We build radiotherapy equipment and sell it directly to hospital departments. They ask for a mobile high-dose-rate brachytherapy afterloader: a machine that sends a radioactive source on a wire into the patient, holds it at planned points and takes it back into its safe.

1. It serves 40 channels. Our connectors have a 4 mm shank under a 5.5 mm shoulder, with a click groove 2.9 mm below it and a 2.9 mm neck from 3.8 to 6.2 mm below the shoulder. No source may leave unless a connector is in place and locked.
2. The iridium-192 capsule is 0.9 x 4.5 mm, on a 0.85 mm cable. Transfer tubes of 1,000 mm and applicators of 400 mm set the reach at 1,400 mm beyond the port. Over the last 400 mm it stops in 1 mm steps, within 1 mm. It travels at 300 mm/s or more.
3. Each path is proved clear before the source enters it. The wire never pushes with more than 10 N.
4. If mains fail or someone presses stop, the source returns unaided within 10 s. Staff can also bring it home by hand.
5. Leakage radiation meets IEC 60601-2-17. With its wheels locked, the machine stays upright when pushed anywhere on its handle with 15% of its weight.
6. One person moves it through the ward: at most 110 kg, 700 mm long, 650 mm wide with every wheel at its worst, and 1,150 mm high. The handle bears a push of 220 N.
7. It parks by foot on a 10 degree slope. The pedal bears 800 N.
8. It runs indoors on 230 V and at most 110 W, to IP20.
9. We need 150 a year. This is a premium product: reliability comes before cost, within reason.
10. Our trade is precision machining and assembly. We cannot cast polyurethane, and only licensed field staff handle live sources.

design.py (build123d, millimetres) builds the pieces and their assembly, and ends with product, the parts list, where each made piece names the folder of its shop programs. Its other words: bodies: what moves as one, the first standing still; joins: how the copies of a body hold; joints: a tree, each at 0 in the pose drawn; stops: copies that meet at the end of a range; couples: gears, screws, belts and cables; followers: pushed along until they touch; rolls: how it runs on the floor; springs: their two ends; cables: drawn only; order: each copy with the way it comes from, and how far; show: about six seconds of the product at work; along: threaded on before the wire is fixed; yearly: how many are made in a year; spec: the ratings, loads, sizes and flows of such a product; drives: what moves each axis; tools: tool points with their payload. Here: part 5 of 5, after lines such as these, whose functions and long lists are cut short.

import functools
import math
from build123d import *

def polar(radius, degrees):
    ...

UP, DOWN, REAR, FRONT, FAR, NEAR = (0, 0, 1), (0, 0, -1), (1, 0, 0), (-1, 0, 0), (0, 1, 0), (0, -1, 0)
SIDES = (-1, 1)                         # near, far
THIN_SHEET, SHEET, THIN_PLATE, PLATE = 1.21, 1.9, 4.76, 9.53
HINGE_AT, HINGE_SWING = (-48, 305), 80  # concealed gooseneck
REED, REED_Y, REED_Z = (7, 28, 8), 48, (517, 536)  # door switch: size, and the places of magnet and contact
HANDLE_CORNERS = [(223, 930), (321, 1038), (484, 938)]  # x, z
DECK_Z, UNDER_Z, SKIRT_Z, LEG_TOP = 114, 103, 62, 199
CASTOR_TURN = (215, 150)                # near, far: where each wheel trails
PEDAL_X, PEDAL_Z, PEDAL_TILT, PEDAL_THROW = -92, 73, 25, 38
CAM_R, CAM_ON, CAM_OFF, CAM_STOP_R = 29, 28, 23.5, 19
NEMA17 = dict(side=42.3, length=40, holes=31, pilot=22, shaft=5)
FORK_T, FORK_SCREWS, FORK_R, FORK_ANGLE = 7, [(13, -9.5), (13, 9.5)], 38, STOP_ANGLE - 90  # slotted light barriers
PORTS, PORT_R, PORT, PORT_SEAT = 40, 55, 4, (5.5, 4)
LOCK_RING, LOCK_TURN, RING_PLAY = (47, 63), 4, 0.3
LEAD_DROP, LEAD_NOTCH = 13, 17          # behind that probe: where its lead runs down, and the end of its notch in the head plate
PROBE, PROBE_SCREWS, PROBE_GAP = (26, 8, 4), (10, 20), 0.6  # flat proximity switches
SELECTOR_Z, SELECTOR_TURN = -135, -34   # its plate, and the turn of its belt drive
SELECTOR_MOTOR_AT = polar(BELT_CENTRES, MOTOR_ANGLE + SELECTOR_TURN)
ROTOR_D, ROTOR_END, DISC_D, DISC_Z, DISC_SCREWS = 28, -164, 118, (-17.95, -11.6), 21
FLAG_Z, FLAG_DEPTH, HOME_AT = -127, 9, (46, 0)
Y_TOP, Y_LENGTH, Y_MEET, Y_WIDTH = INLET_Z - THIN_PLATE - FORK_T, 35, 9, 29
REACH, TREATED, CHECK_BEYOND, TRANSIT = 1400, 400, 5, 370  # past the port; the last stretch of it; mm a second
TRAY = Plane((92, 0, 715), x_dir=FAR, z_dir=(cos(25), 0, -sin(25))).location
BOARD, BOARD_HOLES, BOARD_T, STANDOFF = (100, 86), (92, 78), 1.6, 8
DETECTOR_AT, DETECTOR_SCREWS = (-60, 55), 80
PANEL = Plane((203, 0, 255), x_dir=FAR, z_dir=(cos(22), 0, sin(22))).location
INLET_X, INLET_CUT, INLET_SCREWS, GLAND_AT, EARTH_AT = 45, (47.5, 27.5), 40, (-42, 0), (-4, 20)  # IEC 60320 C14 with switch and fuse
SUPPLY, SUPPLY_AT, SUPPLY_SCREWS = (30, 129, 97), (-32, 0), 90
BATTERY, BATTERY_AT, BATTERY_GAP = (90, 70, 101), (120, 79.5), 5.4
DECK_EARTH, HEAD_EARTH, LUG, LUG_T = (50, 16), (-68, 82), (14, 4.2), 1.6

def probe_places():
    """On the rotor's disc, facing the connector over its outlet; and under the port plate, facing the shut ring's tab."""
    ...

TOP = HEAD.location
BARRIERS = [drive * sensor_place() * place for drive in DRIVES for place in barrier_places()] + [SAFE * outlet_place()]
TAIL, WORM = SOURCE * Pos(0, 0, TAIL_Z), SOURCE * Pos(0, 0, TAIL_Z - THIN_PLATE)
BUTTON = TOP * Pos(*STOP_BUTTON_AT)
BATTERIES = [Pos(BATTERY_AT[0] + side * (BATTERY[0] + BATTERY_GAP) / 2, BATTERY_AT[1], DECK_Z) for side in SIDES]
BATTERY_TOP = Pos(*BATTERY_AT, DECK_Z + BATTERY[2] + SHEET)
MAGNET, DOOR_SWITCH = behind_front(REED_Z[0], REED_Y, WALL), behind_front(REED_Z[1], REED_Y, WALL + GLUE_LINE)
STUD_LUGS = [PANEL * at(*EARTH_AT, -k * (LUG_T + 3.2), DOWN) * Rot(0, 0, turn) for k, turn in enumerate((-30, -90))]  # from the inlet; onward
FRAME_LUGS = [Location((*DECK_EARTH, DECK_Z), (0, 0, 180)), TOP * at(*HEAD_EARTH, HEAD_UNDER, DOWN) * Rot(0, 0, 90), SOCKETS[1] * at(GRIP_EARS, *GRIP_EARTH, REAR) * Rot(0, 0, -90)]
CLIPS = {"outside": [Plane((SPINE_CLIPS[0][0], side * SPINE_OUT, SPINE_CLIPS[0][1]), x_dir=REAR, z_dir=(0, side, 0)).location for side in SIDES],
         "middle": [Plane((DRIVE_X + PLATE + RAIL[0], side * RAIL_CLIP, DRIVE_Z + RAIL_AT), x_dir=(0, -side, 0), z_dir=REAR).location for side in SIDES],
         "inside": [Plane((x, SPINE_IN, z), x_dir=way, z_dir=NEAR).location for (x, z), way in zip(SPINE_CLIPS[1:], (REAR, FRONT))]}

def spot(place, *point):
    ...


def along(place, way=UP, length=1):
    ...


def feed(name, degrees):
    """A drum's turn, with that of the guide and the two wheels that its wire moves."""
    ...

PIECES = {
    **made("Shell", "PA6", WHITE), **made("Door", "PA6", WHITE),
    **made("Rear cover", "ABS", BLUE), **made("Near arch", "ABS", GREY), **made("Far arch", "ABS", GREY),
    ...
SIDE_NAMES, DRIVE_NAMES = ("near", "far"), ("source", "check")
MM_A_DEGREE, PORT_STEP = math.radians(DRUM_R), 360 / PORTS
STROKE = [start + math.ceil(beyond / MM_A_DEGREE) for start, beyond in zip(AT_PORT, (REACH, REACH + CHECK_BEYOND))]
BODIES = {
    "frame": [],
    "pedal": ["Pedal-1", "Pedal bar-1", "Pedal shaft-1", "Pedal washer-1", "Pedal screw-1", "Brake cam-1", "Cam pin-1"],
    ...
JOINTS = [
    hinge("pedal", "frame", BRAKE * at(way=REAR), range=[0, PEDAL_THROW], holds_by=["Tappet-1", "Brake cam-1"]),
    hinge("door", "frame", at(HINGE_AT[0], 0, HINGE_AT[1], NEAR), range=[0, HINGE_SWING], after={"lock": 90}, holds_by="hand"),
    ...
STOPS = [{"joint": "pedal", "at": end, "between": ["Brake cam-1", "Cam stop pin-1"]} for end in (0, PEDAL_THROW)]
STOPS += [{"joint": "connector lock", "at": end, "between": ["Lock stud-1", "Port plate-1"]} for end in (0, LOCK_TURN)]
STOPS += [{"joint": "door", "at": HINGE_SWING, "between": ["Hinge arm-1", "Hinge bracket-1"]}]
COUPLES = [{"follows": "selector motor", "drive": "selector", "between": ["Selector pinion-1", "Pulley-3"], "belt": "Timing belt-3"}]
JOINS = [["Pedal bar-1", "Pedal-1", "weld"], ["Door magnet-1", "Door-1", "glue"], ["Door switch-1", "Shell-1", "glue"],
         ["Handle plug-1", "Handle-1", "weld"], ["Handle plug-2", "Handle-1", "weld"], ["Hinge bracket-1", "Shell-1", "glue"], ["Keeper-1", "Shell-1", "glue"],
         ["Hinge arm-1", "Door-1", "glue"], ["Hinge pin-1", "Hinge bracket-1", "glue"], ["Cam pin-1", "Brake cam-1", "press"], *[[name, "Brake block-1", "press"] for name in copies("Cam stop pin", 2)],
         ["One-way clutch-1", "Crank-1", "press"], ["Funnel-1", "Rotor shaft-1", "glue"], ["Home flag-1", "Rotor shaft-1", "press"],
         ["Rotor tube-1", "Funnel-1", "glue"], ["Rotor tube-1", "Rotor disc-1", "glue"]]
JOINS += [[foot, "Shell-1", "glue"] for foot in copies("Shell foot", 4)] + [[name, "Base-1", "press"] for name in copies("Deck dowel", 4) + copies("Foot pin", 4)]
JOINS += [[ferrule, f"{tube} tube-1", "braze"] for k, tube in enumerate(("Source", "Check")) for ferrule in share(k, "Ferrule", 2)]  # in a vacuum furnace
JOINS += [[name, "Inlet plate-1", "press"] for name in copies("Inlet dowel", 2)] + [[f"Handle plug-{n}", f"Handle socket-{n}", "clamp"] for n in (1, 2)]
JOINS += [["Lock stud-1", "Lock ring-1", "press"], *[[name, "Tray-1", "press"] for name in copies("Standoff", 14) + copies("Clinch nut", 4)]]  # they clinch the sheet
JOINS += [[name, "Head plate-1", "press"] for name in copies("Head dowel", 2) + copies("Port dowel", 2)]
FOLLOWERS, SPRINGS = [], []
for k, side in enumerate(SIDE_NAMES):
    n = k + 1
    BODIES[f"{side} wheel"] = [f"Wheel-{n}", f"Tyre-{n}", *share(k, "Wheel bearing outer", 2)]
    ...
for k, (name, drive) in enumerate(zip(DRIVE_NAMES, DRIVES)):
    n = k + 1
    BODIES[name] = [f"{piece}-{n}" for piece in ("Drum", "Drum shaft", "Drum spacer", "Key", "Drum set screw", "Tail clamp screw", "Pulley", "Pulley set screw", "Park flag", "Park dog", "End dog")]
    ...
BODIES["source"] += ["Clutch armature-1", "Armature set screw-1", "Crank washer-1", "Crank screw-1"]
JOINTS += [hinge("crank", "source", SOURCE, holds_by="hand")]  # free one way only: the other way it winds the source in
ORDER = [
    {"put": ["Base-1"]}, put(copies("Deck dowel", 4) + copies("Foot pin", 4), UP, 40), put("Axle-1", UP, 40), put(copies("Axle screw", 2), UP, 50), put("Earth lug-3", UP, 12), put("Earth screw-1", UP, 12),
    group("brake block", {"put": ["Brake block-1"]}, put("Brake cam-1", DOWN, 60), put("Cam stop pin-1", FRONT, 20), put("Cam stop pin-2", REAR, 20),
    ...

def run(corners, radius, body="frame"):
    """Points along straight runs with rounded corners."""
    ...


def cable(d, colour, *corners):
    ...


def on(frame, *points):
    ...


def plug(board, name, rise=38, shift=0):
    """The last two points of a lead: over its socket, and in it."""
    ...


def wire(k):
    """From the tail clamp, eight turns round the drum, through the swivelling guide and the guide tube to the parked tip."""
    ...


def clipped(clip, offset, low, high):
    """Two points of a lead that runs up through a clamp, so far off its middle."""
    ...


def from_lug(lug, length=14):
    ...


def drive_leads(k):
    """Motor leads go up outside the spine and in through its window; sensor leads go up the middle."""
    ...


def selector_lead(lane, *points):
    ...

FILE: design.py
def rotor_lead():
    """Three cores from the probe on the disc, down the shaft, and three loose turns round it, which take up the selector's one turn."""
    down = run(on(TOP, *[spot(probe_places()[0], x, 0, PROBE[2] / 2) for x in (PROBE[0], PROBE[0] + 6)], (-22, 14, -10), (-22, 14, -30), (0, 17, -60), (0, 17, -92)), 7, "selector")
    coil = [["selector", spot(TOP, *polar(22, 90 - a), -98 - a / 54), along(TOP, (*polar(1, -a), 0))] for a in range(45, 1081, 45)]
    onward = selector_lead(4, (22, 22, -118), (62, 22, -118))["through"]
    return [{"d": 2.5, "finish": "grey rubber", "through": points} for points in (down + coil, run(on(TOP, (0, 22, -118), (22, 22, -118)), 7)[:1] + onward)]


def terminal(k, lane):
    """Of the supply, from below: L, N, earth, minus, minus, plus, plus."""
    x, y, z = SUPPLY_AT[0] - 2, SUPPLY_AT[1] + SUPPLY[1] / 2 - 4, DECK_Z + 22 + 9.5 * k
    return [(x, y, z), (x, y + 14, z), (x + 22 + 4 * lane, y + 14, z + 8), (x + 22 + 4 * lane, y + 14, 228 + 3 * lane)]


def riser(lane, name, shift):
    return [*clipped(CLIPS["inside"][0], polar(2.7, 72 * lane), 290, 570), *on(TRAY, (84 + 4 * lane, -30, 46)), *plug("Safety", name, 40, shift)]


def pole(k):
    """Of the two batteries, from the front: minus, plus, minus, plus."""
    return on(BATTERIES[k // 2], *[(SIDES[k % 2] * 28, BATTERY[1] / 2 - 8, BATTERY[2] + z) for z in (6, 32)])


def inlet_tag(y, x=-15):
    return on(PANEL, (INLET_X + x, y, SHEET - 24), (INLET_X + x, y, -42))


# Rail     Source                                        Feeds
# mains    inlet with two-pole switch and 2 A fuse       supply (L, N); earth stud, and from it the supply's case, the base, the head plate, spine and handle
# 24 V     supply (trimmed to 27.6 V), or two batteries  safety board, which charges the batteries and picks the source by diodes. Without mains it keeps
#          with a 5 A fuse between them                  them on for about a minute, in which the source is pulled home; the controller tests them under load
# drives   24 V, 1.3 A, through both safety relays       driver board: source, check and selector steppers, chopped to 1.5 A a phase, a four-core lead each; clutch coil
# retract  24 V, 1 A, through either relay at rest       emergency motor and its own logic. It runs until both the park barrier and the barrier on the safe are lit,
#                                                        for 20 s at most; the clutch engages without power
# 5 V      converter on the safety board, 0.5 A          control board, and through its fuse three motor encoders, two cable encoders, two load cells, four light barriers,
#                                                        home sensor, two probes and the detector; through another fuse the safety board's two barriers
# Each relay's coil lies in a loop of its own with stop button, door switch, and the console's buttons and room door switch (black lead), and needs mains and watchdog.
# The relays hold themselves, and start again only with the source at home. The source's motor gets steps only with a connector over the rotor's outlet and the
# lock ring shut, the selector's only with no wire in the barrier over the Y-piece.
MOTOR_X, MOTOR_Y = SELECTOR_MOTOR_AT
CABLES = [
    *wire(0), *wire(1), *drive_leads(0), *drive_leads(1),
    cable(5, "black", *on(TOP, (MOTOR_X + NEMA17["side"] / 2, MOTOR_Y, SELECTOR_Z + 28), (70, MOTOR_Y, SELECTOR_Z + 28), (66, MOTOR_Y, -190)), *plug("Driver", "selector", 70)),
    selector_lead(0, (MOTOR_X + 20, MOTOR_Y, SELECTOR_Z + NEMA17["length"] + 5), (76, MOTOR_Y, SELECTOR_Z + NEMA17["length"] + 5), (76, 60, -200)),
    selector_lead(1, (*HOME_AT, FLAG_Z - 33), (*HOME_AT, -196)),
    selector_lead(2, (24, 0, Y_TOP + FORK_T / 2), (38, 0, Y_TOP + FORK_T / 2), (40, -20, -206)),
    selector_lead(3, *[spot(probe_places()[1], x, 0, z) for x, z in ((PROBE[0], 2), (PROBE[0] + LEAD_DROP, 2), (PROBE[0] + LEAD_DROP, 30))]), *rotor_lead(),
    cable(2.5, "grey", *on(BARRIERS[4], (24, 0, -FORK_T / 2), (44, 0, -FORK_T / 2)), *clipped(CLIPS["inside"][0], (0, 0), 290, 570),
          *on(TRAY, (78, -30, 58)), *plug("Safety", "barriers", 58, 3)),
    cable(4, "yellow", *on(BUTTON, (0, 0, -44), (0, 0, -64), (-126, 0, -64), (-122, -20, -150)), *plug("Safety", "stop", 50)),
    cable(4, "yellow", *on(DOOR_SWITCH, (0, -REED[1] / 2, 5), (0, -17, 5), (4, -28, 11), (36, -30, 16)), (70, 78, 590), *on(TRAY, (96, -100, 52), (96, 70, 52)), *plug("Safety", "door", 44)),
    cable(3, "grey", *on(TRAY * Pos(*DETECTOR_AT, STANDOFF), (5, -8, 13), (5, -8, 30)), *plug("Control", "detector")),
    cable(4, "grey", *plug("Control", "drivers")[::-1], *plug("Driver", "control")),
    cable(4, "grey", *plug("Control", "safety")[::-1], *plug("Safety", "control")),
    *[cable(2.5, colour, *plug("Safety", "drives", 32, shift)[::-1], *plug("Driver", "power", 32, shift)) for colour, shift in (("red", -2), ("black", 2))],
    cable(4, "red", *on(WORM, (0, -96, -16.5), (0, -140, -16.5)), *on(TRAY, (-66, -40, 58), (-40, 20, 46)), *plug("Safety", "emergency", 44)),
    cable(3, "red", *on(TAIL, (0, -15, 6), (0, -140, 6)), *on(TRAY, (-72, -45, 64), (-34, 10, 46)), *plug("Safety", "clutch", 40)),
    *[cable(2.5, colour, *terminal(k, k), (140, 52, 236 + 10 * k), *inlet_tag(y)[::-1]) for k, (colour, y) in enumerate((("brown", -7), ("blue", 7)))],
    cable(2.5, "green", *inlet_tag(0, -11), *on(PANEL, (INLET_X - 11, 22, -42)), *on(STUD_LUGS[0], (LUG[0] + 10, 0, 16)), *from_lug(STUD_LUGS[0], 10)[::-1]),
    cable(2.5, "green", *terminal(2, 2), (130, 40, 275), *on(STUD_LUGS[1], (LUG[0] + 10, 0, 22)), *from_lug(STUD_LUGS[1], 10)[::-1]),
    cable(2.5, "green", *from_lug(STUD_LUGS[1], 10), *on(STUD_LUGS[1], (LUG[0] + 10, 0, 14)), (130, 14, 280), (24, 14, 270), (24, 14, DECK_Z + 14), *from_lug(FRAME_LUGS[0], 10)[::-1]),
    cable(2.5, "green", *from_lug(FRAME_LUGS[0]), (20, 24, DECK_Z + 14), (20, 24, 262), *clipped(CLIPS["inside"][0], polar(2.7, 288), 290, 570),
          *on(TOP, (-50, 108, -200), (-68, 54, -70)), *from_lug(FRAME_LUGS[1])[::-1]),
    cable(2.5, "green", *from_lug(FRAME_LUGS[1]), *on(FRAME_LUGS[2], (LUG[0] + 10, 0, 30)), *from_lug(FRAME_LUGS[2], 10)[::-1]),
    *[cable(2.5, colour, *terminal(k, k), *riser(lane, "supply", shift)) for colour, k, lane, shift in (("black", 4, 0, 2), ("red", 5, 1, -2))],
    *[cable(2.5, colour, *pole(k), *riser(lane, "battery", shift)) for colour, k, lane, shift in (("black", 0, 2, 2), ("red", 3, 3, -2))],
    *[cable(2.5, "red", *pole(k), *on(BATTERY_TOP, (side * 30, 15, 16), (side * 14, 15, 16))) for k, side in zip((1, 2), SIDES)],
    cable(8, "black", (480, -10, 4), (350, -10, 4), (312, -20, 150), *on(PANEL, (*GLAND_AT, 85), (*GLAND_AT, -36)), (170, -42, 305), (168, 80, 300),
          *clipped(CLIPS["inside"][1], (0, 0), 330, 585), *on(TRAY, (30, -118, 74))),
    *[cable(4, "black", *on(TRAY, (30, -118, 74), (x, -100, 80)), *plug(board, "console", 80)) for board, x in (("Control", 0), ("Safety", 50))],
]

product = {
    "name": "Brachytherapy afterloader",
    "yearly": 150,
    "pieces": PIECES,
    "bodies": BODIES,
    "joins": JOINS,
    "joints": JOINTS,
    "stops": STOPS,
    "couples": COUPLES,
    "followers": FOLLOWERS,
    "springs": SPRINGS,
    "rolls": {"along": list(REAR), "wheels": [[f"{side} wheel", f"Tyre-{k + 1}"] for k, side in enumerate(SIDE_NAMES)]},
    "drives": [*[{"joint": name, "by": [f"Drive motor-{k + 1}", f"Drive rotor-{k + 1}"], "rated": 1.4, "peak": 2, "speed": round(TRANSIT / MM_A_DEGREE)}
                 for k, name in enumerate(DRIVE_NAMES)],
               {"joint": "selector", "by": ["Selector motor-1", "Selector rotor-1"], "rated": 1, "peak": 1.6, "speed": 240},
               {"joint": "emergency motor", "by": ["Emergency motor-1", "Emergency shaft-1"], "rated": 1, "peak": 2, "speed": 360}],
    "tools": [{"on": "Rotor disc-1", "at": spot(TOP, -PORT_R, 0, DISC_Z[1]), "payload_kg": 0.001}],
    "cables": CABLES,
    "order": ORDER,
    "show": [{"move": {"pedal": PEDAL_THROW, "lock": 90, "thumb nut": 180}, "seconds": 0.4},
             {"move": {f"{side} castor": 180 - turn for side, turn in zip(SIDE_NAMES, CASTOR_TURN)}, "seconds": 0.2},
             {"move": {"roll": 200, "near castor wheel": 230, "far castor wheel": 230}, "seconds": 0.7},
             {"move": {"pedal": 0, "door": HINGE_SWING, "connector lock": LOCK_TURN}, "seconds": 0.6},
             {"move": {"thumb nut": 0, "selector": 20 * PORT_STEP}, "seconds": 0.7},
             {"move": feed("check", STROKE[1]), "seconds": 0.7}, {"move": feed("check", 0), "seconds": 0.7},
             {"move": feed("source", STROKE[0] - round(TREATED / MM_A_DEGREE)), "seconds": 0.8}, {"move": feed("source", STROKE[0]), "seconds": 0.6},
             {"move": {"stop button": 5}, "seconds": 0.1}, {"move": {**feed("source", 0), "emergency motor": -STROKE[0]}, "seconds": 0.9}],
    "spec": {"grams": 104000,
             "size": [650, None, 1020], "volts": 230, "watts": 110, "ip": 20,
             "mates": [["Drive plate-1", "NEMA 23"], ["Selector plate-1", "NEMA 17"], ["Base-1", "M12"]],
             "loads": [{"on": "Handle-1", "newtons": 220, "way": list(FRONT), "at": [HANDLE_CORNERS[2][0], 0, HANDLE_CORNERS[2][1]]}, {"joint": "pedal", "newtons": 800},
                       {"joint": "source", "newton_metres": 2}],
             "work": [{"drive": "pedal", "by": "foot", "out": f"{side} brake", "travel": CAM_ON - CAM_OFF, "newtons": 420} for side in SIDE_NAMES]},
}
